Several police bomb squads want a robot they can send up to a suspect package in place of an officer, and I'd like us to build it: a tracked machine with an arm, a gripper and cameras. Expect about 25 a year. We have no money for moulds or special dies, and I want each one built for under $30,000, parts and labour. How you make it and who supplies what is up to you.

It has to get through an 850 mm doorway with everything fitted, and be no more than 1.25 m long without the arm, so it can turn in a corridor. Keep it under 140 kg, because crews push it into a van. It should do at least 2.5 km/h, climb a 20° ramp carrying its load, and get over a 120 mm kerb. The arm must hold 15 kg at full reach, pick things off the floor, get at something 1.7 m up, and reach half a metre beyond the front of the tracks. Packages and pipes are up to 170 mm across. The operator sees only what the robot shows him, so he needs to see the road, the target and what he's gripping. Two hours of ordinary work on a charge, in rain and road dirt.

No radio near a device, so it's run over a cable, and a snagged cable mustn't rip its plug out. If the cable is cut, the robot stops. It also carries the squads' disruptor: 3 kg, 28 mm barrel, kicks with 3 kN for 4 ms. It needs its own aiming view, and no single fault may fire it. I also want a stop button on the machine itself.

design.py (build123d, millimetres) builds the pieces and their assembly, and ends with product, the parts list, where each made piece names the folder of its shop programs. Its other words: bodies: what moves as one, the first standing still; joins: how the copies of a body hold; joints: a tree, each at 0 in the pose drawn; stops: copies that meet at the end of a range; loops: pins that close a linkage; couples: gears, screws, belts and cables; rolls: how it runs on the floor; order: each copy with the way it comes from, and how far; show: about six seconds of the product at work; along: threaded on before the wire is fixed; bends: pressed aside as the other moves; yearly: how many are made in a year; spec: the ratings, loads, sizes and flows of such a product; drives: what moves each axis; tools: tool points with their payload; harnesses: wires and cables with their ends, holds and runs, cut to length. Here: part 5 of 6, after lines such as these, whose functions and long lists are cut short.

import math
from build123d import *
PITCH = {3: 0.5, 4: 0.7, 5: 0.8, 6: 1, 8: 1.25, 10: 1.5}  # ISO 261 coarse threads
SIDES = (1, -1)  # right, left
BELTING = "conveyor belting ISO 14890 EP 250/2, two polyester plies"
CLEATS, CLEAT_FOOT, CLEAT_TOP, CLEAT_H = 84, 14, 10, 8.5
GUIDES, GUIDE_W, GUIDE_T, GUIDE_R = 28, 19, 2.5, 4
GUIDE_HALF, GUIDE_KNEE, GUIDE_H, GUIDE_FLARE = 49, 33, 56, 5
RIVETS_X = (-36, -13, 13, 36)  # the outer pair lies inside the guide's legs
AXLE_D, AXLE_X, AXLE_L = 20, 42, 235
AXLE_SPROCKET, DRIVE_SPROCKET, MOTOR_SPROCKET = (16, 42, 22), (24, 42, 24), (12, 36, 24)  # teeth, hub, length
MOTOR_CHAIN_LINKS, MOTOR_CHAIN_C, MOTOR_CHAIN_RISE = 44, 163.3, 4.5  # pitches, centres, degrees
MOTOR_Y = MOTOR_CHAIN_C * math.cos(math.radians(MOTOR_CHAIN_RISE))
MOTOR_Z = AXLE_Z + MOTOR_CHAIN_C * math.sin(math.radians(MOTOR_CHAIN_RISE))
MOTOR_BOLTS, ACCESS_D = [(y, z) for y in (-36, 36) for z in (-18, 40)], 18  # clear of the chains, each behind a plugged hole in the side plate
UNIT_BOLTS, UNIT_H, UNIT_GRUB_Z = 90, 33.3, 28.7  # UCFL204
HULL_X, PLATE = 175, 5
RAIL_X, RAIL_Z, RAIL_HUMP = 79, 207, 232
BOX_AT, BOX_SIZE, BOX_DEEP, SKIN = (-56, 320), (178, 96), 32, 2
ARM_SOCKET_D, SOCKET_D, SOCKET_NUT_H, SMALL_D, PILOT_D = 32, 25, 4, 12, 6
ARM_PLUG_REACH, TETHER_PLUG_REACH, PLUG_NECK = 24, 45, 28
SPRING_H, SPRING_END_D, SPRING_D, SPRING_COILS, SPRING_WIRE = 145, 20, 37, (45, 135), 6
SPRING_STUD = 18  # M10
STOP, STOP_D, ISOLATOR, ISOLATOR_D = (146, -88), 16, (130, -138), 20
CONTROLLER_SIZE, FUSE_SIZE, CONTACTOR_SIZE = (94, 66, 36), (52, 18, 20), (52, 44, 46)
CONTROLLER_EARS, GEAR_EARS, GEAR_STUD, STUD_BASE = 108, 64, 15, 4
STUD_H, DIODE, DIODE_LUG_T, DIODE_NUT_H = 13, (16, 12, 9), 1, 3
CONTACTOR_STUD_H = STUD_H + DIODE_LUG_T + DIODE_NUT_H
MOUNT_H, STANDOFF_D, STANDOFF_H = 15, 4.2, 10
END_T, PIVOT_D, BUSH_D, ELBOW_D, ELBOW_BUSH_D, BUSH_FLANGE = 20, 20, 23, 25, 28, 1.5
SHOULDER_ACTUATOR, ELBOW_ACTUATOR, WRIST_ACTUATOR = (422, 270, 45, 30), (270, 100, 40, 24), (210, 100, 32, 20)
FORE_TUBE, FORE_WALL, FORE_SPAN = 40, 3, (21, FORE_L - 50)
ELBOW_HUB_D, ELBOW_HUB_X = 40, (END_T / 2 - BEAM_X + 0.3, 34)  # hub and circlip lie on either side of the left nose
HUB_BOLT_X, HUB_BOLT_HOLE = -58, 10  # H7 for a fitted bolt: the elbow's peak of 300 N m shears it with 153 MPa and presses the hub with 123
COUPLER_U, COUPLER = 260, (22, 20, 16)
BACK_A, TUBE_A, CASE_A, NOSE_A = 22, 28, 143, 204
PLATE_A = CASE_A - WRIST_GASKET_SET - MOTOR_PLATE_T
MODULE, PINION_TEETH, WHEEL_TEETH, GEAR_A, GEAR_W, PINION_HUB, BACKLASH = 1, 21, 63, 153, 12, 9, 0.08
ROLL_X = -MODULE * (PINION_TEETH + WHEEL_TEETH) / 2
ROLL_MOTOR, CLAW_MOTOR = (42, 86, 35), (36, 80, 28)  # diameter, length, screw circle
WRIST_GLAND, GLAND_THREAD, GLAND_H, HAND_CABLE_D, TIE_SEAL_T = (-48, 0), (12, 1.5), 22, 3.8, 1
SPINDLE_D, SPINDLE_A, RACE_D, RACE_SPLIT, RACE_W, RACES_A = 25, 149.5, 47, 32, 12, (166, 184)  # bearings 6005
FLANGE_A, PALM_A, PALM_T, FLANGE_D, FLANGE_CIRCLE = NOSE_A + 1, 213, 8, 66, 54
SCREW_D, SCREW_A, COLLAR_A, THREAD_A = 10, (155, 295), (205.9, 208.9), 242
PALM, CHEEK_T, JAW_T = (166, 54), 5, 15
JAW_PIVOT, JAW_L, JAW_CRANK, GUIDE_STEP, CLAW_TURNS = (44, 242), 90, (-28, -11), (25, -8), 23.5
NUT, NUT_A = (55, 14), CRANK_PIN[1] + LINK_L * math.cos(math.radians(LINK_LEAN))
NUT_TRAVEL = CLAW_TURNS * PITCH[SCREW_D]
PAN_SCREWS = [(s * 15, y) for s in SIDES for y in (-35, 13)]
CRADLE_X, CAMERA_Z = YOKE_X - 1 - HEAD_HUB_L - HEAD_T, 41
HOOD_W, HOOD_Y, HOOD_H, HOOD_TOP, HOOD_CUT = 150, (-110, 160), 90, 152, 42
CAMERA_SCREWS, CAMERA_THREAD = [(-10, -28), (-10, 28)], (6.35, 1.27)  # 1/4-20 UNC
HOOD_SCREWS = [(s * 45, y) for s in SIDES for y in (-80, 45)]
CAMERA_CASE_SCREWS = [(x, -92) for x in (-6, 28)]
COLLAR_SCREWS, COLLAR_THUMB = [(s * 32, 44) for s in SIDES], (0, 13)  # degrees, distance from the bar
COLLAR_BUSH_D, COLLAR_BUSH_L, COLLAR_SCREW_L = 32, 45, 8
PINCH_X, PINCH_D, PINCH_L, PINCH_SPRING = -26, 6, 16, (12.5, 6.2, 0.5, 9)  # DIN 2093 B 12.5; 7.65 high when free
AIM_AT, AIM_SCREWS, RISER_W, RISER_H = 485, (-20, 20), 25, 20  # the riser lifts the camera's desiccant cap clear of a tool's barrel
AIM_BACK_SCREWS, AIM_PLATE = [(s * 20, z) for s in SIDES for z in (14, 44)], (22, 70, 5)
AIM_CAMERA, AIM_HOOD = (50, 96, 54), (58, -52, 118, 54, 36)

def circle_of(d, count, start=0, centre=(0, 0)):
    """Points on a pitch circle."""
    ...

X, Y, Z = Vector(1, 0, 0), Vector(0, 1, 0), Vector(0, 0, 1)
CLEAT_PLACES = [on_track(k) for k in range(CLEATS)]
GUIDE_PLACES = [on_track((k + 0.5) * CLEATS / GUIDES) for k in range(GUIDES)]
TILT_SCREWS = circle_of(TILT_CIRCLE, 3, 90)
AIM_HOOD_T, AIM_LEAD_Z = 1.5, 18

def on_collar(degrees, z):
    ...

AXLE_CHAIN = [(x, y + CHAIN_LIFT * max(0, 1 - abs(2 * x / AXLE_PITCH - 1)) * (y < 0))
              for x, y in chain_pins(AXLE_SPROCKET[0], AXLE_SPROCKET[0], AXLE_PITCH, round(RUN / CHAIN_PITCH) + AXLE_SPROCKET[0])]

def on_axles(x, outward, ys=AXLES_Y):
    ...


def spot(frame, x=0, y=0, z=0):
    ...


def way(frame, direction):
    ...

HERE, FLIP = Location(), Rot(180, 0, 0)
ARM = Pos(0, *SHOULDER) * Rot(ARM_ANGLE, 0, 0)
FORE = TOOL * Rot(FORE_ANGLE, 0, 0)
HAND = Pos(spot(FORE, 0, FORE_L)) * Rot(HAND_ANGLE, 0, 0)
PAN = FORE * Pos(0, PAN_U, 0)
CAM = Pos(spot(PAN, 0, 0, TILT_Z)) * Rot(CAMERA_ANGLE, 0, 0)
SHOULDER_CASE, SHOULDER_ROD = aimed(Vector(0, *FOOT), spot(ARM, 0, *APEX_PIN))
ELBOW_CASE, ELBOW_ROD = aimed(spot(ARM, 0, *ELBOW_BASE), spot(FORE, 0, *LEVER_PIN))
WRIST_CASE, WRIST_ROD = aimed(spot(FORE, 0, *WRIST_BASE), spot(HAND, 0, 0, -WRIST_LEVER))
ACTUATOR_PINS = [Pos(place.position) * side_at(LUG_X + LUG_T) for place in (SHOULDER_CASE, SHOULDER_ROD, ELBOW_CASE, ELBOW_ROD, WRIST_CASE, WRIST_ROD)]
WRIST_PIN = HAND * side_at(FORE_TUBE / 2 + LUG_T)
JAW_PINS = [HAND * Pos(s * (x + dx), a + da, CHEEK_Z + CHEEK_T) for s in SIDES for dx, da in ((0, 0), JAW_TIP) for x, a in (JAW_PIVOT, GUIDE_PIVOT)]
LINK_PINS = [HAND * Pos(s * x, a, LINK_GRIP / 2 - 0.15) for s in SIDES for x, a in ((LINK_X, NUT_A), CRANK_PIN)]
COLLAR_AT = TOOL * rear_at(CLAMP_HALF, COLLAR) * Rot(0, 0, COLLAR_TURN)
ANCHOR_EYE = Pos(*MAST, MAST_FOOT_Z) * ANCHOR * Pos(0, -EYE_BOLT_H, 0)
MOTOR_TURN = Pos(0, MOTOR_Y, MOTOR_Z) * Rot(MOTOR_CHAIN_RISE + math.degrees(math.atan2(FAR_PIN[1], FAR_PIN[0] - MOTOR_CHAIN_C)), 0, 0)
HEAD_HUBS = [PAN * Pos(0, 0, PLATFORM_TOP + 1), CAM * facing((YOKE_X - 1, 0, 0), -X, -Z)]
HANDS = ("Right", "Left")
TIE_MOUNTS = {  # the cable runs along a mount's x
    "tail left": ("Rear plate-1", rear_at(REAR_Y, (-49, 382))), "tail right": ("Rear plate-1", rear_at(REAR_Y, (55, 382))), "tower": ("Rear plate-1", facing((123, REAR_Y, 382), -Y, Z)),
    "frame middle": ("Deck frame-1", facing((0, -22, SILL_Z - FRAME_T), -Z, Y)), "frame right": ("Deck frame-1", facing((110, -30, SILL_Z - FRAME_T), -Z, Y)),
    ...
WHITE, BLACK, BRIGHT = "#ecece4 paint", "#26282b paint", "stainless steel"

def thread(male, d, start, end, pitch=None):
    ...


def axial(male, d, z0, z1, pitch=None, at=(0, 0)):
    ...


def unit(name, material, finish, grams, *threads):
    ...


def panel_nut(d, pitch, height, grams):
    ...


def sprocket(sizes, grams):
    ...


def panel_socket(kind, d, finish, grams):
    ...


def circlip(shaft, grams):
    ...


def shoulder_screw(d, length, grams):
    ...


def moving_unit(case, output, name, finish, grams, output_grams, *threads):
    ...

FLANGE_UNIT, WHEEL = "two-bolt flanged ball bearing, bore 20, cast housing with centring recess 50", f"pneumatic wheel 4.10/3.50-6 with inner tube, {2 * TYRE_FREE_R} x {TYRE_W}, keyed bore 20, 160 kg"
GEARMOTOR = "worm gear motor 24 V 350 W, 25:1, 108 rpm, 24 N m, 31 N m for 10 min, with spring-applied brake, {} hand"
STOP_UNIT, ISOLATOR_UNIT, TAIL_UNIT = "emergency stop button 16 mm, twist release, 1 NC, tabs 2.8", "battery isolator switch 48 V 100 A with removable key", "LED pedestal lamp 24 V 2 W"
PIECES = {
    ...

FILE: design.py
    "Track rivet": {**unit("solid round head rivet DIN 660 4 x 16", "steel", "zinc steel", 1.8), "set": True},
    "Flange unit": unit(FLANGE_UNIT, "cast iron", "dark grey paint", 388),
    "Flange unit ring": unit(FLANGE_UNIT, "bearing steel 100Cr6", "bright steel", 72, thread(False, 6, (14.1, 0, UNIT_GRUB_Z), (10, 0, UNIT_GRUB_Z))),
    "Axle seal": unit("rotary shaft seal 20 x 35 x 7, type A, nbr", "rubber NBR", "black rubber", 7),
    "Spindle seal": unit("rotary shaft seal 30 x 47 x 7, type AS, nbr", "rubber NBR", "black rubber", 12),
    "Tie screw seal": unit("bonded sealing washer M5, 5.7 x 10 x 1", "steel", "zinc steel", 0.4),
    "Hub bolt": shoulder_screw(HUB_BOLT_HOLE, ELBOW_HUB_D, 40), "Pinch screw": shoulder_screw(PINCH_D, PINCH_L, 7.5),
    "Pinch spring": unit("stack of 9 disc springs DIN 2093 B 12.5 in series, free length 7.65", "stainless spring steel 301", BRIGHT, 3.2),
    "Claw buffer spring": unit("stack of 4 disc springs DIN 2093 B 20 in series, free length 5.4", "spring steel", "blackened steel", 5.8),
    "Sprocket key": unit("parallel key DIN6885 A 6 x 6 x 70, steel C45", "steel C45", "steel", 19),
    "Wheel key": unit("parallel key DIN6885 A 6 x 6 x 50, steel C45", "steel C45", "steel", 14),
    "Spindle key": unit("parallel key DIN6885 A 5 x 5 x 10, steel C45", "steel C45", "steel", 2),
    "Elbow key": unit("parallel key DIN6885 A 8 x 7 x 40, steel C45", "steel C45", "steel", 17),
    "Axle sprocket": sprocket(AXLE_SPROCKET, 270), "Drive sprocket": sprocket(DRIVE_SPROCKET, 510), "Motor sprocket": sprocket(MOTOR_SPROCKET, 165),
    "Axle chain": unit(f"roller chain 08B-1, simplex, {len(AXLE_CHAIN)} pitches", "steel", "grey steel", 600),
    "Motor chain": unit(f"roller chain 08B-1, simplex, {MOTOR_CHAIN_LINKS} pitches", "steel", "grey steel", 390),
    **moving_unit("Right gearmotor", "shaft", GEARMOTOR.format("right"), "black paint", 5000, 230, *[axial(False, 8, 0, -16, at=p) for p in MOTOR_BOLTS]),
    **moving_unit("Left gearmotor", "shaft", GEARMOTOR.format("left"), "black paint", 5000, 230, *[axial(False, 8, 0, -16, at=(y, -z)) for y, z in MOTOR_BOLTS]),
    "Rim": unit(WHEEL, "steel", "#f4f4f2 paint", 1050), "Tyre": unit(WHEEL, "rubber", "black rubber", 1100),
    "Wheel washer": unit("large washer 8.4 x 30 x 3", "steel", "zinc steel", 15),
    "Wheel bolt": unit("locking bolt with serrated flange, M8 x 16, 8.8", "steel", "zinc steel", 15, axial(True, 8, 0, -16)),
    "Gearmotor bolt": unit("socket head locking screw with serrated flange, M8 x 16, 8.8", "steel", "zinc steel", 15, axial(True, 8, 0, -16)),
    "Access plug": unit(f"blind rubber grommet for an {ACCESS_D} mm hole, 5 mm panel", "rubber", "black rubber", 3),
    "Door screw": unit("knurled thumb screw M5 x 10, with collar, head 20 x 11.5", "stainless steel", BRIGHT, 15.4, axial(True, 5, 0, -10)),
    "Collar wing screw": unit(f"wing screw M5 x {COLLAR_SCREW_L}", "stainless steel", BRIGHT, 6, axial(True, 5, 0, -COLLAR_SCREW_L)),
    "Mast spring": unit("barrel spring base for whip masts, 145 high, M10 studs, folds at 30 N m", "steel", "#7a6a5a paint", 450,
                        axial(True, 10, 0, -SPRING_STUD), axial(True, 10, SPRING_H, SPRING_H + SPRING_STUD)),
    "Gasket spacer": unit("spacer washer 6.4 x 10 x 2", "stainless steel", BRIGHT, 0.7),
    "Camera screw": unit("button head screw 1/4-20 x 1/2", "stainless steel", BRIGHT, 4, axial(True, CAMERA_THREAD[0], 0, -12.7, CAMERA_THREAD[1])),
    "Tether hanger": unit("wire rope lanyard 4 mm with snap hook and grip for 8 to 9 mm cable, 2 kN", "stainless steel", BRIGHT, 60),
    "Tether grip": unit("wire mesh cable support grip with offset eye, for 8 to 10 mm cable, 2 kN", "stainless steel", BRIGHT, 20),
    "Hand connector": unit("sealed connector block, two M8 sockets, 4 contacts, 4 A", "PA6", "black plastic", 12),
    "Eye bolt": unit("eye bolt M6", "steel", "zinc steel", 14, axial(True, 6, 0, -9)),
    "Cable clip": unit("nylon loop clip for 16 mm cable, M5", "PA6", "black plastic", 1),
    "Tie mount": unit("self-adhesive cable tie mount 22 x 22", "PA6", "black plastic", 1.5),

    "Battery": unit("sealed lead-acid battery 12 V 35 Ah, size U1, M6 studs", "ABS", "dark grey plastic", 10500),
    "Drive controller": unit("two-channel DC motor controller 24 V, 2 x 40 A", "aluminium", "black paint", 350),
    "Main fuse": unit("bolt-down fuse 80 A in its holder", "PA6-GF30", "black plastic", 60),
    "Arm fuse": unit("blade fuse 25 A in its stud holder", "PA6-GF30", "black plastic", 60),
    "Branch fuse": unit("blade fuse 7.5 A in its stud holder", "PA6-GF30", "black plastic", 60),
    "Contactor": unit("sealed DC contactor 100 A, coil 24 V 5 W", "PA6-GF30", "black plastic", 220,
                      *[axial(True, 6, CONTACTOR_SIZE[2] + STUD_BASE, CONTACTOR_SIZE[2] + CONTACTOR_STUD_H, at=(s * GEAR_STUD, 0)) for s in SIDES]),
    "Return diode": unit("potted Schottky diode 60 V 60 A with two M6 lugs", "PA6-GF30", "black plastic", 9), "Diode nut": panel_nut(6, 1, DIODE_NUT_H, 1.5),
    "Rubber mount": unit("rubber buffer mount 15 x 15 M4, stud 10 mm and tapped hole", "rubber", "black rubber", 8, axial(True, 4, 0, -10), axial(False, 4, MOUNT_H, MOUNT_H - 5)),
    "Arm socket": panel_socket("48 contacts, 7 A", ARM_SOCKET_D, "black plastic", 55), "Charging socket": panel_socket("2 contacts, 23 A", SOCKET_D, "black plastic", 35),
    "Tether socket": panel_socket("10 contacts, 7 A", SOCKET_D, "#77754a paint", 35),
    "Arm socket nut": panel_nut(ARM_SOCKET_D, 1.5, SOCKET_NUT_H, 11), "Socket nut": panel_nut(SOCKET_D, 1.5, SOCKET_NUT_H, 9), "Small panel nut": panel_nut(SMALL_D, 1, 3, 1.4), "Lamp nut": panel_nut(10, 1, 5, 3.8),
    "Stop switch nut": panel_nut(STOP_D, 1, 4, 3.7), "Isolator nut": panel_nut(ISOLATOR_D, 1.5, 4, 6),
    "Arm plug": unit("angled circular cable plug, 48 contacts, 7 A", "PA6-GF30", "black plastic", 55, axial(False, ARM_SOCKET_D - 2, 0, 10, 1.5)),
    "Tether plug": unit("angled circular cable plug, 10 contacts, 7 A", "aluminium", "#77754a paint", 80, axial(False, SOCKET_D - 2, 0, 10, 1.5)),
    "Socket cap": unit("screw cap for a circular socket", "PA6", "black plastic", 12, axial(False, SOCKET_D - 2, 0, 10, 1.5)),
    "Key switch": unit("panel key switch 12 mm, 1 NO, 24 V 4 A, tabs 2.8", "zinc", "black plastic", 18, axial(True, SMALL_D, 0, -10, 1)),
    "Arming switch": unit("panel key switch 12 mm with a key of its own, 1 NO, 24 V 4 A, tabs 2.8", "zinc", "black plastic", 18, axial(True, SMALL_D, 0, -10, 1)),
    "Pilot lamp": unit("LED pilot lamp 6 mm, 24 V 0.2 W, with leads", "PC", "#5a1616 plastic", 2),
    "Tail lamp": unit(TAIL_UNIT, "ABS", "#d8283c plastic", 110, axial(True, 10, 0, -16, 1)), "Tail lamp lens": unit(TAIL_UNIT, "PC", "#f0e4e4 plastic", 15),
    "Stop switch": unit(STOP_UNIT, "PA6", "light grey plastic", 12, axial(True, STOP_D, 0, -10, 1)), "Stop button": unit(STOP_UNIT, "PA6", "red plastic", 6),
    "Isolator": unit(ISOLATOR_UNIT, "PA6-GF30", "grey plastic", 110, axial(True, ISOLATOR_D, 0, 12, 1.5)), "Isolator key": unit(ISOLATOR_UNIT, "PA6-GF30", "grey plastic", 14),

    "Pivot bush": unit("flanged self-lubricating bronze bush 20 x 23 x 21.5", "bronze", "bronze", 22),
    "Elbow bush": unit("flanged self-lubricating bronze bush 25 x 28 x 21.5", "bronze", "bronze", 28),
    "Wrist bush": unit("flanged self-lubricating bronze bush 12 x 14 x 7", "bronze", "bronze", 4),
    "Screw bush": unit("self-lubricating bronze bush 10 x 12 x 12", "bronze", "bronze", 3.6),
    "Collar bush": unit("self-lubricating bronze bush 28 x 32 x 45", "bronze", "bronze", 70),
    "Buffer washer": unit("self-lubricating bronze thrust washer 10 x 20 x 1.5", "bronze", "bronze", 3),
    "Palm bush": unit("self-lubricating bronze bush 10 x 12 x 8", "bronze", "bronze", 2.4),
    "Thrust bearing": unit("needle thrust bearing AXK 1024 with two washers AS 1024", "bearing steel 100Cr6", "bright steel", 9),  # drawn as one ring
    "Pivot circlip": circlip(PIVOT_D, 1.5), "Axle circlip": circlip(AXLE_D, 1.5), "Elbow circlip": circlip(ELBOW_D, 2), "Spindle circlip": circlip(SPINDLE_D, 2),
    **moving_unit("Shoulder actuator", "rod", "electric linear actuator 24 V 9 A, 4500 N, 20 mm/s, stroke 270, acme screw, overload clutch, adjustable end switches, potentiometer", WHITE, 3000, 900),
    **moving_unit("Elbow actuator", "rod", "electric linear actuator 24 V 8 A, 6000 N, 12 mm/s, stroke 100, acme screw, overload clutch, adjustable end switches, potentiometer", WHITE, 2200, 450),
    **moving_unit("Wrist actuator", "rod", "electric linear actuator 24 V 3 A, 2500 N, 9 mm/s, stroke 100, acme screw, adjustable end switches, potentiometer", "#55565a paint", 1050, 250),
    "Wrist gland": unit("nickel-plated brass cable gland M12 x 1.5 for 3 to 6.5 mm cable, IP68", "brass", "nickel", 14, axial(True, GLAND_THREAD[0], 0, -8, GLAND_THREAD[1])),
    **moving_unit("Roll motor", "shaft", "planetary gear motor 42 mm, 24 V 20 W, 200:1, 15 rpm, 5 N m, keyed shaft", "nickel", 480, 20, *[axial(False, 3, 0, -10, at=p) for p in circle_of(ROLL_MOTOR[2], 4, 45)]),
    **moving_unit("Claw motor", "shaft", "planetary gear motor 36 mm, 24 V 35 W, 250 rpm, 0.9 N m, with rear spigot", "nickel", 340, 12, *[axial(False, 3, 0, -10, at=p) for p in circle_of(CLAW_MOTOR[2], 4, 45)]),
    **moving_unit("Slip ring", "rotor", "through-bore slip ring 33 mm, bore 12, 2 circuits, 5 A, with torque tab", "black plastic", 30, 20),
    **moving_unit("Pan motor", "shaft", "worm gear motor 24 V 6 W, 1.7 rpm, 5 N m, 58 x 40, with end switches and potentiometer", "dark grey paint", 370, 28, *[axial(False, 4, 0, -8, at=p) for p in PAN_SCREWS]),
    **moving_unit("Tilt motor", "shaft", "self-locking flat gear motor 24 V 6 W, 1.7 rpm, 5 N m, with end switches and potentiometer", "#b3ab94 paint", 560, 26, *[axial(False, 4, 0, -9, at=p) for p in TILT_SCREWS]),
    "Pan thrust washer": unit("PTFE washer 12.5 x 28 x 1", "PTFE", "white plastic", 1),
    "Camera": unit("weatherproof colour zoom camera 12 V 6 W, zoom and focus by RS-485, with a lamp outlet wired through", "aluminium", "#4a4d52 paint", 1300,
                   *[axial(False, CAMERA_THREAD[0], CAMERA_Z, CAMERA_Z + 11, CAMERA_THREAD[1], p) for p in CAMERA_SCREWS], *[axial(False, 4, HOOD_TOP - SKIN, HOOD_TOP - SKIN - 8, at=p) for p in HOOD_SCREWS],
                   *[axial(False, 4, CAMERA_Z, CAMERA_Z + 10, at=p) for p in CAMERA_CASE_SCREWS]),
    "Flood lamp": unit("LED flood lamp 24 V 10 W", "aluminium", "#5c6062 paint", 190, axial(True, 10, 0, -14, 1)),
    "Aiming camera": unit("weatherproof miniature camera 12 V 2 W", "aluminium", "#4a4d52 paint", 240,
                          *[axial(False, 5, 0, 10, at=(0, y)) for y in AIM_SCREWS], *[axial(False, 4, AIM_CAMERA[2], AIM_CAMERA[2] - 8, at=(0, y)) for y in AIM_SCREWS],
                          *[thread(False, 3, (x, AIM_HOOD[1] + AIM_HOOD_T, z), (x, AIM_HOOD[1] + AIM_HOOD_T + 7, z)) for x, z in AIM_BACK_SCREWS]),
    "Claw camera": unit("weatherproof wide-angle bullet camera 12 V 1 W on its foot", "aluminium", BLACK, 55),
    "Tool terminals": unit("insulated box with two spring binding posts and an M8 socket, M6 stud", "PA6", "black plastic", 35, axial(True, 6, 0, -9)),
    "Microphone": unit("boxed dynamic microphone, balanced, M6 stud", "aluminium", "#b9a06a paint", 90, axial(True, 6, 0, 9)),
}
PIECES["Track belt"]["stock"] = BELTING
PIECES["Wrist back plate"]["threads"] = [axial(False, GLAND_THREAD[0], 0, TUBE_A - BACK_A, GLAND_THREAD[1], WRIST_GLAND)]
PIECES["Claw screw"]["threads"] = [axial(True, SCREW_D, THREAD_A, SCREW_A[1])]
PIECES["Claw nut"]["threads"] = [thread(False, SCREW_D, (0, -NUT[1] / 2, JAW_T / 2), (0, NUT[1] / 2, JAW_T / 2))]


# Bodies and joins

def copies(name, count):
    return [f"{name}-{k + 1}" for k in range(count)]


def pick(name, *numbers):
    return [f"{name}-{k}" for k in numbers]


def single(*names):
    return [f"{name}-1" for name in names]


def both(*names):
    return [copy for name in names for copy in copies(name, 2)]


def joined(kind, firsts, seconds):
    """Each of firsts to its like among seconds, or to the one copy named."""
    return [[a, b, kind] for a, b in zip(firsts, [seconds] * len(firsts) if isinstance(seconds, str) else seconds)]


WHEELS = ["right rear wheel", "right drive", "right front wheel", "left rear wheel", "left drive", "left front wheel"]
SPROCKETS = copies("Axle sprocket", 8) + both("Drive sprocket")
TOWER_CHEEKS = single("Right tower cheek", "Left tower cheek")
TRACK_RIVETS = copies("Track rivet", 2 * GUIDES * len(RIVETS_X))
WHEEL_SPROCKETS = [(1,), (2, 5, 9), (6,), (3,), (4, 7, 10), (8,)]
JAWS = [hand.lower() for hand in HANDS]

BODIES = {
    "hull": single("Belly pan"),
    **{wheel: [*[f"{name}-{k}" for name in ("Axle", "Axle circlip", "Sprocket key", "Wheel key", "Rim", "Tyre", "Wheel washer", "Wheel bolt")], *pick("Flange unit ring", k, k + 6), *pick("Ring set screw", k, k + 6),
               *[SPROCKETS[n - 1] for n in on], *pick("Sprocket set screw", *on)] for k, (wheel, on) in enumerate(zip(WHEELS, WHEEL_SPROCKETS), 1)},
    **{f"{hand.lower()} motor": [f"{hand} gearmotor shaft-1", f"Motor sprocket-{k}", f"Sprocket set screw-{10 + k}"] for k, hand in enumerate(HANDS, 1)},
    "upper arm": [*both("Beam", "Beam heel", "Beam nose", "Ridge cheek", "Elbow lug"), *single("Rear cross tube", "Middle cross tube", "Rear strut", "Front strut", "Ridge cap", "Strap stud"),
                  *both("Pivot bush", "Elbow bush"), *pick("Actuator pin", 2, 3), *pick("Pin clip", 2, 3)],
    "forearm": [*single("Forearm tube", "Elbow hub", "Elbow shaft", "Elbow circlip", "Elbow key", "Hub bolt", "Hub nut", "Camera platform", "Wrist pin", "Pan motor", "Pan thrust washer", "Elbow spacer", "Hand connector"),
                *single("Outrigger clamp", "Clamp screw", "Microphone", "Outrigger bar", "Tool terminals", "Sight bracket", "Sight ring", "Tool collar", "Collar bush", "Collar wing screw", "Tool rail", "Rail bolt",
                        "Bar plate", "Recoil brake", "Pinch spring", "Pinch screw",
                        "Tool steady", "Steady ring", "Steady ring screw", "Rail tip", "Tip screw", "Camera riser", "Aiming camera", "Aiming hood", "Hood plate"),
                *both("Root plate", "Fork plate", "Elbow lever", "Wrist lug", "Accessory screw", "Bar screw", "Brake screw", "Sight screw", "Sight ring screw", "Collar screw", "Rail screw", "Steady screw", "Riser washer", "Riser screw", "Aiming hood screw"),
                *copies("Pan motor screw", 4), *copies("Hood back screw", 4), *pick("Actuator pin", 4, 5), *pick("Pin clip", 4, 5, 7)],

    "wrist": [*single("Wrist back plate", "Wrist gland", "Wrist tube", "Tube gasket", "Motor plate", "Roll motor", "Slip ring", "Torque rod", "Torque rod nut"),
              *single("Case gasket", "Gear case", "Pinion bearing outer", "Spindle seal", "Claw camera bracket", "Claw camera"),
              *both("Knuckle plate", "Wrist bush", "Spindle bearing outer", "Case dowel", "Bracket screw", "Bracket nut", "Claw camera screw"),
              *copies("Tie screw", 4), *copies("Tie screw seal", 4), *copies("Wrist motor screw", 4), *copies("Case screw", 4), "Actuator pin-6", "Pin clip-6", "Tie mount-12"],
    "roll pinion": single("Roll motor shaft", "Roll pinion", "Pinion set screw", "Pinion bearing inner"),
    "hand": [*single("Roll spindle", "Spindle key", "Roll wheel", "Spindle circlip", "Motor flange", "Claw motor", "Slip ring rotor", "Palm", "Screw bush", "Palm bush", "Thrust bearing", "Throat seat"),
             *single("Bearing spacer", "Claw buffer spring", "Buffer washer"),
             *both("Spindle bearing inner", "Jaw stop", "Palm cheek"), *pick("Wrist motor screw", 5, 6, 7, 8), *copies("Claw motor screw", 4), *copies("Palm screw", 4),
             *pick("Jaw pin", 1, 2, 5, 6), *pick("Jaw pin clip", 1, 2, 5, 6)],
    "claw screw": single("Claw screw", "Claw motor shaft", "Screw O-ring"),
    "claw nut": ["Claw nut-1", *pick("Link pin", 1, 3), *pick("Link pin clip", 1, 3)],
    **{f"{side} lever": [f"Jaw lever-{k}", f"Link pin-{2 * k}", f"Link pin clip-{2 * k}"] for k, side in enumerate(JAWS, 1)},
    **{f"{side} guide": pick("Jaw guide", k) for k, side in enumerate(JAWS, 1)},
    **{f"{side} jaw": [f"Jaw-{k}", *pick("Jaw cheek", 2 * k - 1, 2 * k), *pick("Jaw pad", k, k + 2), *pick("Jaw pin", 4 * k - 1, 4 * k), *pick("Jaw pin clip", 4 * k - 1, 4 * k)] for k, side in enumerate(JAWS, 1)},
    **{f"link {k}": pick("Jaw link", k) for k in (1, 2, 3, 4)},
    "yoke": [*single("Pan motor shaft", "Head hub", "Hub set screw", "Pan yoke", "Tilt motor"), *copies("Hub screw", 3), *copies("Tilt motor screw", 3)],
    "camera": [*single("Tilt motor shaft", "Camera cradle", "Camera", "Camera hood", "Flood lamp"), "Head hub-2", "Hub set screw-2", "Lamp nut-2", *pick("Hub screw", 4, 5, 6), *both("Camera screw", "Camera case screw"), *copies("Hood screw", 4)],
    **{name.lower(): single(name) for joint in ("Shoulder", "Elbow", "Wrist") for name in (f"{joint} actuator", f"{joint} actuator rod")},
}

JOINS = [
    # TIG seams of the hull and the battery cover
    *joined("weld", [*both("Side plate", "Inner rail", "Foot lug", "Floor rib"), *copies("Tray post", 4), "Rear plate-1"], "Belly pan-1"),
    *joined("weld", [*both("Side plate"), *TOWER_CHEEKS, *single("Tower top", "Junction box")], "Rear plate-1"),
    *joined("weld", both("Side plate"), "Deck frame-1"),
    *joined("weld", both("Rear sill", "Rear sill"), both("Side plate") + TOWER_CHEEKS),
    *joined("weld", TOWER_CHEEKS, "Belly pan-1"),
    *joined("weld", single("Rear plate", "Left tower cheek", "Tower top"), "Mast backing-1"),
    *[join for rib in both("Floor rib") for join in joined("weld", both("Inner rail", "Foot lug"), rib)],
    *joined("weld", copies("Tray bearer", 4), pick("Side plate", 1, 1, 2, 2)),
    *joined("weld", [*both("Shoulder lug"), *TOWER_CHEEKS], "Tower top-1"),
    ["Aerial bracket-1", "Junction box-1", "weld"],
    *joined("weld", single("Handle bracket", "Handle post"), "Battery cover-1"),
    # MIG seams of the upper arm
    *joined("weld", both("Beam heel", "Beam nose"), both("Beam", "Beam")),
    *joined("weld", [*both("Beam"), "Rear strut-1"], "Rear cross tube-1"),
    *joined("weld", [*both("Beam", "Elbow lug"), "Front strut-1"], "Middle cross tube-1"),
    *[join for cheek in both("Ridge cheek") for join in joined("weld", single("Rear strut", "Front strut", "Ridge cap"), cheek)],
    ["Strap stud-1", "Beam-1", "weld"],
    # TIG seams of forearm, wrist, palm and jaws
    *joined("weld", both("Root plate", "Fork plate", "Elbow lever", "Wrist lug"), "Forearm tube-1"),
    *joined("weld", both("Root plate"), "Elbow hub-1"),
    *joined("weld", both("Root plate"), "Camera platform-1"),
    *joined("weld", [*both("Knuckle plate"), "Wrist tube-1"], "Wrist back plate-1"),
    *joined("weld", both("Palm cheek"), "Palm-1"),
    *joined("weld", copies("Jaw cheek", 4), pick("Jaw", 1, 1, 2, 2)),
    # cleats are cold-vulcanised to the belts
    *joined("glue", copies("Cleat", 2 * CLEATS), pick("Track belt", *[1] * CLEATS, *[2] * CLEATS)),
    *joined("stake", TRACK_RIVETS, [guide for guide in copies("Tyre guide", 2 * GUIDES) for _ in RIVETS_X]),
    *joined("stake", TRACK_RIVETS[::len(RIVETS_X)], pick("Track belt", *[1] * GUIDES, *[2] * GUIDES)),
    *joined("stake", TRACK_RIVETS[len(RIVETS_X) - 1::len(RIVETS_X)], copies("Rivet strip", 2 * GUIDES)),
    *joined("glue", single("Deck gasket", "Arm rest", "Slot flap"), single("Deck frame", "Deck cover", "Battery cover")),
    *joined("glue", copies("Gasket spacer", 12), "Deck frame-1"),
    *joined("glue", [*both("Cover liner", "Tower gasket"), "Door gasket-1", *pick("Gasket spacer", 13, 14)], "Battery cover-1"),
    *joined("glue", copies("Jaw pad", 4), both("Jaw", "Jaw")),
    *joined("glue", both("Palm cheek"), "Throat seat-1"),
    *joined("glue", copies("Battery pad", 8), [copy for k in (1, 2) for copy in (*pick("Battery strap", k, k, k), f"Side plate-{k}")]),
    *joined("glue", single("Tail lamp lens", "Hand connector", "Tool collar", "Bar plate"), single("Tail lamp", "Forearm tube", "Outrigger bar", "Outrigger bar")),
    ["Tether hanger-1", "Mast-1", "linked"], ["Tether grip-1", "Eye bolt-2", "linked"],
    *joined("glue", copies("Tie mount", len(TIE_MOUNTS)), [host for host, place in TIE_MOUNTS.values()]),
    *joined("press", copies("Centring ring", 6), pick("Inner rail", 1, 1, 1, 2, 2, 2)),
    *joined("press", copies("Seal carrier", 6), pick("Side plate", 1, 1, 1, 2, 2, 2)),
    *joined("press", copies("Axle seal", 6), copies("Seal carrier", 6)),
    *joined("press", copies("Standoff", 4), "Electronics tray-1"),
    *joined("press", both("Pivot bush", "Elbow bush"), both("Beam heel", "Beam nose")),
    *joined("press", both("Wrist bush"), both("Knuckle plate")),
    *joined("press", single("Screw bush", "Palm bush", "Slip ring rotor"), single("Roll spindle", "Palm", "Claw motor")),
    *joined("press", [*both("Spindle bearing outer"), *single("Pinion bearing outer", "Spindle seal")], "Gear case-1"),
    *joined("press", both("Bracket nut"), "Claw camera bracket-1"),
    *joined("press", both("Spindle bearing inner"), "Roll spindle-1"),
    *joined("press", both("Case dowel"), "Motor plate-1"),
    *joined("press", pick("Jaw stop", 1, 1, 2, 2), both("Palm cheek", "Palm cheek")),
    *joined("press", copies("Tray nut", 10), single(*["Right battery tray"] * 8, *["Left battery tray"] * 2)),
    *joined("press", [*both("Door nut"), "Drain nut-1"], single("Battery cover", "Battery cover", "Junction box")),
    *joined("glue", both("Pilot lamp"), "Junction box-1"),
    # keys sit tight in their shafts, P9
    *joined("press", [*copies("Sprocket key", 6), *copies("Wheel key", 6), *single("Spindle key", "Elbow key")], [*copies("Axle", 6) * 2, *single("Roll spindle", "Elbow shaft")]),
    *joined("snap", [*both("Pivot circlip"), *single("Elbow circlip", "Spindle circlip")], single("Shoulder pin", "Shoulder pin", "Elbow shaft", "Roll spindle")),
    *joined("snap", copies("Axle circlip", 6), copies("Axle", 6)),
    *joined("snap", copies("Access plug", 8), pick("Side plate", *[1] * 4, *[2] * 4)),
    *joined("snap", [*copies("Pin clip", 7), *copies("Jaw pin clip", 8), *copies("Link pin clip", 4)], [*copies("Actuator pin", 6), "Wrist pin-1", *copies("Jaw pin", 8), *copies("Link pin", 4)]),
]


# Motion

def hinge(name, on, moves, frame, axis, limits=None):
    return {"name": name, "type": "hinge", "on": on, "moves": moves, "at": frame.position, "axis": way(frame, axis), **({"range": limits} if limits else {})}


def slide(name, on, frame, axis, limits):
    return {"name": name, "type": "slide", "on": on, "moves": name, "at": frame.position, "axis": way(frame, axis), "range": limits}


def actuator_joints(name, on, case, rod, sizes):
    out = (rod.position - case.position).length - sizes[0]
    return [hinge(name, on, name, case, X), slide(f"{name} rod", name, rod, Z, [-out, sizes[1] - out])]


JOINTS = [
    *[hinge(wheel, "hull", wheel, Pos(place.position), -X) for wheel, place in zip(WHEELS, on_axles(HULL_X, 1))],
    *[hinge(f"{hand.lower()} motor", "hull", f"{hand.lower()} motor", Pos(s * RAIL_X, MOTOR_Y, MOTOR_Z), -X) for hand, s in zip(HANDS, SIDES)],
    hinge("shoulder", "hull", "upper arm", ARM, X, [-8, 82]),
    {**hinge("elbow", "upper arm", "forearm", FORE, X, [-88, 12]), "after": {"shoulder": 45}},  # the control board lets the forearm fold only as far as it clears deck and bow
    hinge("wrist", "forearm", "wrist", HAND, X, [-38, 52]),
    hinge("claw roll", "wrist", "hand", HAND * Pos(0, NOSE_A, 0), Y, [-180, 180]),
    hinge("roll pinion", "wrist", "roll pinion", HAND * Pos(ROLL_X, PLATE_A, 0), Y),
    *[joint for k, (side, s) in enumerate(zip(JAWS, SIDES)) for joint in (
        hinge(f"{side} lever", "hand", f"{side} lever", JAW_PINS[4 * k], Z * -s), hinge(f"{side} guide", "hand", f"{side} guide", JAW_PINS[4 * k + 1], Z * -s),
        hinge(f"{side} jaw", f"{side} lever", f"{side} jaw", JAW_PINS[4 * k + 2], Z * s))],
    hinge("claw", "hand", "claw screw", HAND * Pos(0, PALM_A, 0), -Y, [0, 360 * CLAW_TURNS]),
    slide("claw nut", "hand", HAND * Pos(0, NUT_A, 0), Y, [0, NUT_TRAVEL]),
    *[hinge(f"link {k}", "claw nut", f"link {k}", LINK_PINS[0 if k < 3 else 2], Z) for k in (1, 2, 3, 4)],
    # The control board reads pan, tilt and elbow, and keeps the hood 20 mm off the elbow actuator's motor: with the elbow above -5, tilt stays
    # over 5 while the head looks back more than 130 either way; with it above 0, under 35. The elbow rises only once the head is clear.
    # It also reads the shoulder, and keeps hood and flood lamp 20 mm off the mast: with the shoulder above 55 and the elbow above -10, pan stays
    # under 100 to the left. Shoulder and elbow enter that zone only once the head is clear.
    hinge("pan", "forearm", "yoke", HEAD_HUBS[0], Z, [-170, 170]),
    hinge("tilt", "yoke", "camera", CAM, X, [-26, 64]),
    *actuator_joints("shoulder actuator", "hull", SHOULDER_CASE, SHOULDER_ROD, SHOULDER_ACTUATOR),
    *actuator_joints("elbow actuator", "upper arm", ELBOW_CASE, ELBOW_ROD, ELBOW_ACTUATOR),
    *actuator_joints("wrist actuator", "forearm", WRIST_CASE, WRIST_ROD, WRIST_ACTUATOR),
]
LOOPS = [
    *[{"between": [f"{joint} actuator rod", link], "at": rod.position, "axis": X} for joint, link, rod in (("shoulder", "upper arm", SHOULDER_ROD), ("elbow", "forearm", ELBOW_ROD), ("wrist", "wrist", WRIST_ROD))],
    *[{"between": [f"link {k}", "right lever" if k < 3 else "left lever"], "at": LINK_PINS[1 if k < 3 else 3].position, "axis": way(HAND, Z)} for k in (1, 2, 3, 4)],
    *[{"between": [f"{side} guide", f"{side} jaw"], "at": JAW_PINS[4 * k + 3].position, "axis": way(HAND, Z)} for k, side in enumerate(JAWS)],
]
COUPLES = [
    *[couple for k, side in enumerate(("right", "left")) for couple in (
        {"follows": f"{side} motor", "drive": f"{side} drive", "between": [f"Motor sprocket-{k + 1}", f"Drive sprocket-{k + 1}"], "belt": f"Motor chain-{k + 1}"},
        {"follows": f"{side} rear wheel", "drive": f"{side} drive", "between": pick("Axle sprocket", 2 * k + 1, 2 * k + 2), "belt": f"Axle chain-{k + 1}"},
        {"follows": f"{side} front wheel", "drive": f"{side} drive", "between": pick("Axle sprocket", 2 * k + 6, 2 * k + 5), "belt": f"Axle chain-{k + 3}"})],
    {"follows": "roll pinion", "drive": "claw roll", "ratio": -WHEEL_TEETH / PINION_TEETH, "between": single("Roll pinion", "Roll wheel")},
    {"follows": "claw nut", "drive": "claw", "ratio": PITCH[SCREW_D] / 360, "between": single("Claw nut", "Claw screw")},
]
DRIVES = [
    # 46 N m without end; what stands as rated is the torque for ten minutes of climbing
    *[{"joint": f"{hand.lower()} drive", "by": single(f"{hand} gearmotor", f"{hand} gearmotor shaft"), "rated": 60, "peak": 100, "speed": 324, "brake": True} for hand in HANDS],
    # actuator force times its lever: the shortest for elbow and wrist; the shoulder has 1190 N m level and 240 upright, and stands here at mid-range
    # the end switches are set to the joints' ranges; what stands as a brake is the self-locking screw
    # the bridges ramp each start, and slow an actuator as its lever shortens, by its potentiometer
    {"joint": "shoulder", "by": single("Shoulder actuator", "Shoulder actuator rod"), "rated": 780, "peak": 1000, "speed": 6, "brake": True},
    {"joint": "elbow", "by": single("Elbow actuator", "Elbow actuator rod"), "rated": 230, "peak": 300, "speed": 11, "brake": True},
    {"joint": "wrist", "by": single("Wrist actuator", "Wrist actuator rod"), "rated": 101, "peak": 108, "speed": 10, "brake": True},
    {"joint": "claw roll", "by": single("Roll motor", "Roll motor shaft"), "rated": 14.5, "peak": 25, "speed": 30},
    {"joint": "claw", "by": single("Claw motor", "Claw motor shaft"), "rated": 0.9, "peak": 1.7, "speed": 1500},
    {"joint": "pan", "by": single("Pan motor", "Pan motor shaft"), "rated": 5, "peak": 8, "speed": 10},
    {"joint": "tilt", "by": single("Tilt motor", "Tilt motor shaft"), "rated": 5, "peak": 8, "speed": 10},
]


# Order of assembly

def put(what, direction=None, travel=60, frame=HERE, **more):
    return {"put": [what] if isinstance(what, str) else what, **({"from": way(frame, direction), "travel": travel} if direction else {}), **more}


def led(what, *moves, frame=HERE):
    """A step of several straight moves, from its place outward."""
    return put(what, path=[way(frame, move) for move in moves])


def sides(what, travel=60, outward=1):
    """The first half from the right, the second from the left."""
    half = len(what) // 2
    return [put(what[:half], X * outward, travel), put(what[half:], -X * outward, travel)]


def group(name, *steps_in_turn):
    return {"group": name, "steps": list(steps_in_turn)}


def pinned(k):
    frame = ACTUATOR_PINS[k - 1]
    return [put(f"Actuator pin-{k}", X, 45), put(f"Pin clip-{k}", -X, 20, frame)]


def track(k):
    # the track is spliced and cleated on the bench, and pulled over tyres that are let down; here it is built round them
    guides = list(enumerate(GUIDE_PLACES, k * GUIDES))
    return [group(f"belt {k + 1}", put(f"Track belt-{k + 1}"), *[put(f"Cleat-{k * CLEATS + n + 1}", Z, 10, place) for n, place in enumerate(CLEAT_PLACES)]),
            *[put(f"Tyre guide-{n + 1}", Z, GUIDE_H, place) for n, place in guides], put(f"@belt {k + 1}", in_place="wound"),
            *[put(f"Rivet strip-{n + 1}", Z, 20, place) for n, place in guides], *[put(pick("Track rivet", *range(4 * n + 1, 4 * n + 5)), Z, 20, place) for n, place in guides]]


def axle(k):
    out = X * (1 if k < 4 else -1)
    lift, shift = ((28, 20), (35, 55), (28, -20))[(k - 1) % 3]
    hatch = (Z * lift, Y * shift, Z * 150)
    return [led(f"Centring ring-{k}", out * -8, *hatch), put(f"Seal carrier-{k}", out, 20), led(pick("Flange unit", k) + pick("Flange unit ring", k), out * -5, *hatch),
            led(pick("Flange bolt", 2 * k - 1, 2 * k), out * 35, *hatch), led(pick("Flange nut", 2 * k - 1, 2 * k), out * -15, *hatch),
            led(pick("Flange bolt", 2 * k + 11, 2 * k + 12), out * -55, *hatch),
            group(f"axle {k}", put(f"Axle-{k}"), put(f"Sprocket key-{k}", Z, 10)),
            *[led(SPROCKETS[n - 1], out * (-10 if n < 9 else -1), *hatch) for n in WHEEL_SPROCKETS[k - 1]],
            put(f"@axle {k}", out, 140), led(f"Axle circlip-{k}", out * -4.5, *hatch), put([*pick("Sprocket set screw", *WHEEL_SPROCKETS[k - 1]), f"Ring set screw-{k}"], Z, 40)]


def jaw(k):
    out = X * SIDES[k - 1]
    return [put(f"Jaw lever-{k}", out, 90), put(f"Jaw guide-{k}", out),
            group(f"jaw {k}", put(f"Jaw-{k}"), put(pick("Jaw cheek", 2 * k - 1, 2 * k), out), put(pick("Jaw pad", k, k + 2), -out)), put(f"@jaw {k}", Y, 90, HAND)]


ORDER = [
    put("Belly pan-1"), put(both("Foot lug"), Z), put(both("Floor rib"), Z), put(copies("Tray post", 4), Z), put(both("Inner rail"), Z, 170), *sides(both("Side plate")),
    put(copies("Tray bearer", 4), Z), put("Rear plate-1", -Y), put(TOWER_CHEEKS, Z, 270), put(both("Rear sill"), Z, 140), put("Mast backing-1", Z), put("Tower top-1", Z), put(both("Shoulder lug"), Z),
    put("Deck frame-1", Z), group("junction box", put("Junction box-1"), put("Drain nut-1", Z, 10), put("Drain screw-1", -Z)), put("@junction box", -Y), put("Aerial bracket-1", -Y),

    *[step for k in range(1, 7) for step in axle(k)],
    *sides(copies("Axle seal", 6), 115),
    put(pick("Flange unit", 7, 8, 9) + pick("Flange unit ring", 7, 8, 9), X, 110), put(pick("Flange unit", 10, 11, 12) + pick("Flange unit ring", 10, 11, 12), -X, 110),
    *sides(copies("Flange nut", 24)[12:], 20), put(copies("Ring set screw", 12)[6:], Z, 20),
    group("electronics tray", put("Electronics tray-1"), put(copies("Standoff", 4), -Z, 15)),
    put(copies("Rubber mount", 4), Z, 110), led("@electronics tray", Z * 40, Y * 40, Z * 60), put(copies("Mount screw", 4), Z, 100),
    led("Control board-1", Z * 15, Y * 40, Z * 70), put(copies("Board screw", 4), Z, 90),
    *[step for k, s in enumerate((1, 1, -1, -1), 1) for step in (
        group(f"shoe {k}", put(f"Shoe bracket-{k}"), put(f"Chain shoe-{k}", Z), put(pick("Shoe screw", 2 * k - 1, 2 * k), -Z)), led(f"@shoe {k}", X * s * -25, Y * -35, Z * 175))],
    *sides(copies("Slot cover", 4)), *sides(copies("Shoe washer", 4)), *sides(copies("Shoe bolt", 4)),
    *[step for k, (hand, s) in enumerate(zip(HANDS, SIDES), 1) for step in (
        group(f"{hand} drive", put(single(f"{hand} gearmotor", f"{hand} gearmotor shaft")), put(f"Motor sprocket-{k}", X * s, 40), put(f"Sprocket set screw-{10 + k}", Z, 30, MOTOR_TURN)),
        put(f"@{hand} drive", Z, 150))],
    *sides(copies("Gearmotor bolt", 8), 110),
    put(copies("Axle chain", 4) + both("Motor chain"), in_place="opened"), *sides(copies("Access plug", 8), 20),

    put(single("Shoulder actuator", "Shoulder actuator rod"), Z, 170), led("Actuator pin-1", X * 56, Y * 20, Z * 300), put("Pin clip-1", -X, 20, ACTUATOR_PINS[0]),
    put(single("Key switch", "Arming switch", "Mast socket") + both("Pilot lamp", "Cable clip", "Blanking screw"), -Y), put(both("Clip screw"), -Y),
    put(copies("Tie mount", 3), -Y), led(pick("Tie mount", 4, 5, 13), Z * -5, Y * 50, Z * 60), led(pick("Tie mount", 6, 7), X * -5, Z * 250), led(pick("Tie mount", 8, 9), X * 5, Z * 250), led(pick("Tie mount", 10, 11), Y * 80, Z * 250),
    led(both("Small panel nut", "Mast bolt"), Y * 90, Z * 250), led(single("Arm socket", "Charging socket", "Tether socket"), Y * 105, Z * 250),
    put(["Arm socket nut-1", *both("Socket nut")], -Y), put("Socket cap-1", -Y), put("Eye bolt-1", Z),
    put(single("Tail lamp", "Tail lamp lens"), -X), led("Lamp nut-1", X * 6.5, Y * 40),
    group("right tray", put("Right battery tray-1"), put(copies("Tray nut", 8), -Z, 10)), group("left tray", put("Left battery tray-1"), put(pick("Tray nut", 9, 10), -Z, 10)),
    led("@right tray", X * -4, Z * 70), led("@left tray", X * 4, Z * 70), *sides(pick("Battery pad", 4, 8), 20, -1),
    put(single("Drive controller", "Main fuse", "Arm fuse", "Branch fuse", "Contactor"), Z), put(copies("Power gear screw", 10), Z), put("Return diode-1", Z), put(both("Diode nut"), Z),
    *[step for k in (1, 2) for step in (put(f"Battery-{k}", Z), group(f"strap {k}", put(f"Battery strap-{k}"), put(pick("Battery pad", *range(4 * k - 3, 4 * k)), X, 30)), put(f"@strap {k}", Z, 170))],
    put(copies("Tray screw", 4), Z, 190),
    put("Deck gasket-1", Z), put(copies("Gasket spacer", 12), Z), put("Deck cover-1", Z), put(copies("Deck screw", 12), Z), put("Arm rest-1", Z),
    group("battery cover", put("Battery cover-1"), put(single("Handle bracket", "Handle post"), Z), put("Slot flap-1", Z), put("Handle-1", Z), put(both("Handle screw"), Z), led("Handle nut-1", Z * -12, X * 40),
          put(both("Door nut", "Tower gasket"), -Y, 30), put(both("Cover liner"), -Z, 170), put("Door gasket-1", Y), put(pick("Gasket spacer", 13, 14), Y),
          put(single("Stop switch", "Stop button"), Z), put("Stop switch nut-1", -Z), put("Isolator-1", -Z, 170), put("Isolator nut-1", Z), put("Isolator key-1", Z)),
    put("@battery cover", Z, 380), *sides(copies("Cover washer", 4), 20), *sides(copies("Cover screw", 4), 20), put("Fuse door-1", Y), put(both("Door screw"), Y),

    put(copies("Wheel key", 6), Z, 20), put(pick("Rim", 1, 2, 3) + pick("Tyre", 1, 2, 3), X, 80), put(pick("Rim", 4, 5, 6) + pick("Tyre", 4, 5, 6), -X, 80),
    *sides(copies("Wheel washer", 6)), *sides(copies("Wheel bolt", 6)),
    *track(0), *track(1),

    group("upper arm", put("Middle cross tube-1"), put(both("Elbow lug"), Y, frame=ARM), *sides(both("Beam")), put("Rear cross tube-1", Z, frame=ARM), put(both("Beam heel"), -Y, frame=ARM), put(both("Beam nose"), Y, frame=ARM),
          put(single("Rear strut", "Front strut"), Z, frame=ARM), put("Ridge cap-1", Z, frame=ARM), *sides(both("Ridge cheek")), put("Strap stud-1", X), *sides(both("Pivot bush"), 30), *sides(both("Elbow bush"), 30)),
    put("@upper arm", Z, 150), put("Shoulder pin-1", X, 240), *sides(both("Pivot circlip"), 10), put(both("Lug set screw"), Z), *pinned(2),
    put(single("Elbow actuator", "Elbow actuator rod"), Z, 120, ARM), *pinned(3),
    group("forearm", put("Forearm tube-1"), put(both("Elbow lever", "Wrist lug"), -Z, frame=FORE), *sides(both("Fork plate")), *sides(both("Root plate")), put("Elbow hub-1", X, 80), put("Camera platform-1", Z, frame=FORE),
          put(single("Pan motor", "Pan motor shaft"), -Z, frame=FORE), put(copies("Pan motor screw", 4), Z, frame=FORE), put("Hand connector-1", Z, frame=FORE)),
    put("@forearm", Z, 120, FORE), put("Elbow shaft-1", X, 220), put("Elbow circlip-1", -X, 10), put("Hub bolt-1", Y, frame=FORE), led("Hub nut-1", Y * -15, Z * 90, frame=FORE), *pinned(4),
    group("palm", put("Palm-1"), put(both("Palm cheek"), Y, frame=HAND), put("Palm bush-1", -Y, frame=HAND)),
    group("claw drive", put(single("Claw motor", "Claw motor shaft")), put("Motor flange-1", Y, frame=HAND), put(copies("Claw motor screw", 4), Y, frame=HAND)),
    group("gear case", put("Gear case-1"), put(single("Spindle bearing outer", "Spindle bearing inner"), -Y, frame=HAND), put(single("Pinion bearing outer", "Pinion bearing inner"), -Y, frame=HAND),
          put("Bearing spacer-1", Y, frame=HAND), put(["Spindle bearing outer-2", "Spindle bearing inner-2"], Y, frame=HAND), put("Spindle seal-1", Y, frame=HAND),
          put("Roll spindle-1", Y, frame=HAND), led("Spindle key-1", X * 6, Y * -30, frame=HAND), put("Roll wheel-1", -Y, frame=HAND), put("Spindle circlip-1", -Y, frame=HAND), put("Screw bush-1", Y, frame=HAND),
          put("@claw drive", -Y, frame=HAND), put(pick("Wrist motor screw", 5, 6, 7, 8), -Y, frame=HAND)),
    group("hand", put("Motor plate-1"), put(both("Case dowel"), Y, frame=HAND), put(single("Roll motor", "Roll motor shaft"), -Y, frame=HAND), put(copies("Wrist motor screw", 4), Y, frame=HAND),
          put("Roll pinion-1", Y, frame=HAND), put("Pinion set screw-1", -X), put("Torque rod-1", -Y, frame=HAND), put("Torque rod nut-1", -Y, 100, HAND),
          put("Case gasket-1", Y, frame=HAND), put("@gear case", Y, 145, HAND), put(copies("Case screw", 4), Y, 80, HAND), put(single("Slip ring", "Slip ring rotor"), -Y, frame=HAND), put("Tube gasket-1", -Y, 110, HAND),
          put("Claw buffer spring-1", Y, frame=HAND), put("Buffer washer-1", Y, frame=HAND), group("claw screw", put("Claw screw-1"), put("Screw O-ring-1", -Y, frame=HAND)), put("@claw screw", Y, frame=HAND),
          put("Thrust bearing-1", Y, 95, HAND), put("@palm", Y, 95, HAND), put(copies("Palm screw", 4), Y, 100, HAND), put("Claw nut-1", Y, frame=HAND),
          put(both("Jaw stop"), Z, frame=HAND), put("Throat seat-1", Y, frame=HAND), *jaw(1), *jaw(2), put(copies("Jaw pin", 8), Z, frame=HAND), put(copies("Jaw pin clip", 8), Y, 15, HAND),
          put(pick("Jaw link", 1, 3), Z, frame=HAND), put(pick("Jaw link", 2, 4), -Z, frame=HAND), put(copies("Link pin", 4), Z, frame=HAND), put(copies("Link pin clip", 4), Y, 10, HAND),
          group("claw camera bracket", put("Claw camera bracket-1"), put(both("Bracket nut"), -Z, 10, HAND)), put("@claw camera bracket", -X), put(both("Bracket screw"), -X),
          put("Claw camera-1", Z, frame=HAND), put(both("Claw camera screw"), Z, frame=HAND)),
    group("wrist", put("Wrist back plate-1"), put(both("Knuckle plate"), -Y, frame=HAND), put("Wrist tube-1", Y, frame=HAND), *sides(both("Wrist bush"), 15), put("Wrist gland-1", -Y, 20, HAND), put("Tie mount-12", Z, frame=HAND),
          put("@hand", Y, 115, HAND), put(copies("Tie screw seal", 4), -Y, frame=HAND), put(copies("Tie screw", 4), -Y, 125, HAND)),
    put("@wrist", Y, frame=FORE), put("Wrist pin-1", X), put("Pin clip-7", -X, 20, WRIST_PIN),
    put(single("Wrist actuator", "Wrist actuator rod"), -Z, frame=FORE), *pinned(5), *pinned(6),

    group("camera", put("Camera-1"), put("Camera cradle-1", -Z, frame=CAM), put(both("Camera screw", "Camera case screw"), -Z, frame=CAM),
          group("hood", put("Camera hood-1"), put("Flood lamp-1", Z, frame=CAM), put("Lamp nut-2", -Z, frame=CAM)), put("@hood", Z, 110, CAM), put(copies("Hood screw", 4), Z, frame=CAM)),
    put("Pan thrust washer-1", Z, frame=PAN), put("Head hub-1", Z, frame=PAN), put("Hub set screw-1", X, 30), put("Pan yoke-1", Z, frame=PAN), put(copies("Hub screw", 3), Z, frame=PAN),
    put(single("Tilt motor", "Tilt motor shaft"), X), put(copies("Tilt motor screw", 3), -X), put("Head hub-2", -X), put("Hub set screw-2", -Z, 15, CAM),
    put("@camera", Z, 80, CAM), put(pick("Hub screw", 4, 5, 6), -X),

    group("outrigger", put("Outrigger bar-1"), put(single("Tool collar", "Outrigger clamp"), -Y), put(single("Collar bush", "Bar plate"), -Y),
          group("recoil brake", put("Recoil brake-1"), put("Pinch spring-1", Z), put("Pinch screw-1", Z)), put("@recoil brake", Y), put(both("Brake screw"), Y),
          put(single("Tool rail", "Tool terminals"), Y), put(both("Rail screw"), -Y),
          *[put(screw, Z, 12, COLLAR_AT * on_collar(*place)) for screw, place in zip([*both("Collar screw"), "Collar wing screw-1"], [*COLLAR_SCREWS, COLLAR_THUMB])],
          put("Sight bracket-1", -Y), put(["Sight ring-1", *both("Sight screw")], -Y), put(both("Sight ring screw"), -Y), put("Microphone-1", -Z), put(both("Bar screw"), Y), put("Rail bolt-1", Z),
          put("Tool steady-1", X), put(both("Steady screw"), X), put("Steady ring-1", -Z), put("Steady ring screw-1", Z), put("Rail tip-1", Y), put("Tip screw-1", Y),
          put("Camera riser-1", Z), put("Aiming camera-1", Z), put(both("Riser washer"), -Z), put(both("Riser screw"), -Z), led("Aiming hood-1", Y * -15, Z * 70), put("Hood plate-1", Z), put(both("Aiming hood screw"), Z), put(copies("Hood back screw", 4), -Y)),
    put("Elbow spacer-1", X, 110), put("Elbow key-1", -Y, 10), put("@outrigger", X), put("Clamp screw-1", -Y), put(both("Accessory screw"), X),
    put("Eye bolt-2", -Y, frame=ANCHOR_EYE), put("Mast spring-1", Z), put("Mast-1", Z), put(single("Tether hanger", "Tether grip"), in_place="opened"),
    put(single("Arm plug", "Tether plug"), -Y),
]


# Electrics
# Rails
#   24 V      two 12 V 35 Ah batteries in series, 80 A fuse, isolator; on through the contactor to the drive controller
#             a diode across the contactor returns what the motors generate after it has opened
#   +24M      behind the contactor, 25 A arm fuse: the arm's bridges, with fuses of their own for shoulder (15 A), elbow (10 A) and wrist (5 A)
#   +24V      ahead of the contactor, 7.5 A branch fuse, its only feed: charging socket, logic fuse; a 24 V supply on that socket raises the empty arm off flat batteries
#   +24L      4 A logic fuse on the board, and key switch: +5V 1 A for the logic, +12V 1 A for the cameras
#   +24S      through the stop button, 1.3 A: coils of contactor and brakes, tool output; a latch keeps every drive off until the operator restarts
#   +24P      0.75 A resettable fuse for the lamps' thin cores; likewise +24K (arming switch) and +5P (potentiometers), 0.1 A each
# Loads, their drivers and their harnesses
#   track motors, 18 A, 39 A peak      drive controller, 2 x 40 A, commanded from J4      Drive, Drive link
#   their brakes, 0.5 A each           Q1, J6                                             Drive
#   contactor coil; stop button        Q2; latch U14, J5                                  Stop
#   shoulder actuator, 9 A             PWM bridge U4 and U5, J9                           Hull
#   elbow 8 A; wrist 3 A               PWM bridges U6 and U7; U8 and U9, J2               Hull, Arm
#   their three potentiometers         U3, which keeps the forearm off the hull, J8, J9   Hull, Arm
#   roll, claw, pan, tilt              U10 to U13, limited; the claw opens at half, J2    Hull, Arm, Hand, Claw
#   potentiometers of pan and tilt     U25, U3, keeping the hood off arm and mast, J10    Hull, Arm
#   flood lamp; tail lamp, pilots      Q3, J8; Q4, J3                                     Hull, Arm, Flood
#   commands; zoom and focus           RS-485 U17, J3; U18, J8                            Hull, Tether; Arm
#   three cameras; microphone          U19, U20, line driver U21; amplifier U22, J8       Hull, Arm, Tether
#   tool terminals                     shunted by K1 until armed; switched by K2, J8      Hull, Arm
# Arming takes three things: the robot's arming switch, the console's key and a coded command. The console's key feeds K3 from a floating supply of
# its own, and no supply of the robot enters the tether, so a short or break in it disarms. The stop latch gates K1 and K2, and U3 reads both their switches back.

# The nets of the connectors, from pin 1 on
MOTOR_PINS = ["TILT_A", "PAN_A", "CLAW_A", "ROLL_A", "WRIST_A", "ELBOW_A", "ELBOW_B", "TILT_B", "PAN_B", "CLAW_B", "ROLL_B", "WRIST_B", "ELBOW_A", "ELBOW_B"]
ARM_SIGNALS = {  # screened cables: diameter, cores
    "tool": (2.9, "TOOL_A", "TOOL_B"), "elbow pot": (3, "+5P", "ELBOW_AT", "GND"), "wrist pot": (3, "+5P", "WRIST_AT", "GND"),
    "camera": (4.6, "+12V", "GND", "VIDEO1", "GND", "+24P", "FLOOD", "LENS_A", "LENS_B"), "aim": (3.4, "+12V", "VIDEO2", "GND"), "claw view": (3.4, "+12V", "VIDEO3", "GND"), "mic": (2.9, "MIC_A", "MIC_B"),
    "pan": (3, "+5P", "PAN_AT", "GND"), "tilt": (3, "+5P", "TILT_AT", "GND")}
HEAD_MOTORS = ("pan", "tilt")  # their potentiometers have a header of their own, and share the motors' cables on the arm
SIGNAL_CORES = [(end, net) for end, (d, *nets) in ARM_SIGNALS.items() for net in nets]
SIGNAL_PINS = [net for end, net in SIGNAL_CORES if end not in HEAD_MOTORS]
HEAD_PINS = [net for end, net in SIGNAL_CORES if end in HEAD_MOTORS]
TAIL_PIN = len(MOTOR_PINS + SIGNAL_CORES) + 1  # the arm's socket carries the motors, the signals and the tail lamp in turn
TETHER_PAIRS = [("DATA_A", "DATA_B"), ("VIDEO_A", "VIDEO_B"), ("AUDIO_A", "AUDIO_B"), ("ARM_A", "ARM_B"), ("GND", "GND")]
PANEL_PAIRS = [*TETHER_PAIRS, ("ARMED", "GND"), ("+24P", "GND"), ("+24P", "TAIL"), ("+24K", "+24A"), ("+24KEY", "+24L"), ("+24V", "GND")]
PANEL_PINS = [net for row in zip(*PANEL_PAIRS) for net in row]
SHOULDER_PINS = ["+5P", "SHOULDER_AT", "SHOULDER_B", "SHOULDER_A", "GND", None, "SHOULDER_B", "SHOULDER_A"]
SERIAL_PINS = ["DRIVE_TX", "DRIVE_RX", "GND"]
STOP_PINS = ["+24L", "+24S", "+24S", "CONTACTOR"]
BRAKE_PINS = [None, "+24S", "+24S", "+24V", "BRAKE", "BRAKE"]
HAND_PINS = ["ROLL_A", "ROLL_B", "CLAW_A", "CLAW_B"]
DIN_47100 = ("white", "brown", "green", "yellow", "grey", "pink", "blue", "red", "black", "violet")


def header(ref):
    return {"board": "Control board-1", "ref": ref}


def ring(copy, d, at, out, row=Z):  # nut and lock washer come with the stud and are not drawn
    return {"on": copy, "by": f"ring M{d}", "at": at, "out": out, "row": row}


def leads(copy, frame, at, out):
    return {"on": copy, "by": "lead", "at": spot(frame, *at), "out": way(frame, out)}


def plugged(kind, copy, frame, at, out, row=Z):
    return {**leads(copy, frame, at, out), "by": kind, "row": way(frame, row)}


def cups(copy, frame, depth, *rings, by="solder"):
    """The solder cups or tabs behind a panel part, on circles (diameter, count)."""
    pins = [spot(frame, x, y, -depth) for circle in rings for x, y in circle_of(*circle)]
    return {**leads(copy, frame, (0, 0, -depth), -Z), "by": by, "pins": {str(k): pin for k, pin in enumerate(pins, 1)}}


def tabs(copy, frame, depth):
    return cups(copy, frame, depth, (7, 2), by="spade 2.8")


def angled(socket, plug, frame, reach, contacts):
    return {"on": socket, "drawn": plug, "by": f"M23 {contacts}", "at": spot(frame, PLUG_NECK, 0, reach - 4), "out": way(frame, X)}


def hand_plug(end):
    """A plug in the connector on the forearm, at which the hand comes off."""
    return plugged("M8 4", "Hand connector-1", FORE, (0, COUPLER_U + end * COUPLER[1] / 2, (FORE_TUBE + COUPLER[2]) / 2), Y * end)


def tie(copy, frame, at, along=Y):
    return {"tie": copy, "at": spot(frame, *at), "along": way(frame, along)}


def mounted(name, bundle):
    return tie(f"Tie mount-{list(TIE_MOUNTS).index(name) + 1}", TIE_MOUNTS[name][1], (0, 0, 6 + bundle / 2), X)


def covered(cover, *via):
    return {"via": list(via), "cover": cover}


def pair(name, start, pins, end, size, amps):
    """The wires of a motor, from every pin of a connector that carries one of its two nets."""
    taken = [(k, net) for pole in "AB" for k, net in enumerate(pins, 1) if net == f"{name}_{pole}"]
    return [[net, f"{start}.{k}", end.format(k=k, n=n), f"{size} PTFE flex {'red' if net[-1] == 'A' else 'black'}", 2 * amps / len(taken)] for n, (k, net) in enumerate(taken, 1)]


def cable(kind, d, start, end, cores):
    """cores: (net, pin, pin, amps)."""
    return {"kind": kind, "d": d, "from": start, "to": end, "cores": [[net, str(a), str(b), colour, amps] for (net, a, b, amps), colour in zip(cores, DIN_47100)]}


def screened(d, start, end, *cores):
    build = f"{len(cores)}x0.14 screened" if len(cores) % 2 else f"{len(cores) // 2}x2x0.14 screened twisted pair"
    return cable(f"{build} robot cable", d, start, end, [(*core, 0.5 if core[0] in ("+12V", "+24P", "FLOOD", "GND") else 0.02) for core in cores])


def multicore(mm2, d, start, end, *cores):
    return cable(f"{len(cores)}x{mm2} robot cable", d, start, end, cores)


def motor_cores(*names, straight=False):
    """From the arm's connector to pins 1 onward, or straight to the same pins."""
    nets = [(f"{name}_{pole}", MOTOR_PINS.index(f"{name}_{pole}") + 1, SMALL_MOTORS[name]) for name in names for pole in "AB"]
    return [(net, k, k if straight else n, amps) for n, (net, k, amps) in enumerate(nets, 1)]


def signal_cores(name):
    """The nets of one screened cable, with their pins on the board and in the arm's socket."""
    return [(net, k - len(SIGNAL_PINS) * (name in HEAD_MOTORS), len(MOTOR_PINS) + k) for k, (end, net) in enumerate(SIGNAL_CORES, 1) if end == name]


def arm_cores(name, first=1):
    """From the arm's plug to one unit's pins in turn."""
    return [(net, k, n) for n, (net, _, k) in enumerate(signal_cores(name), first)]


def panel_pair(column, first=1):
    """From one column of the panel's header to two pins in turn."""
    return [(net, column + row * len(PANEL_PAIRS), first + row) for row, net in enumerate(PANEL_PAIRS[column - 1])]


def battery_cable(name, net, start, length, points, end, size="16 mm2 flex red", amps=45, braided=False):
    """A lead that lies against a plate's edge wears an abrasion braid."""
    run = ["a", length, *points, "b"]
    return {"name": name, "after": "Tray screw-1", "ends": {"a": start, "b": end}, "runs": [covered("braid", *run) if braided else run], "wires": [[net, "a.1", "b.1", size, amps]]}
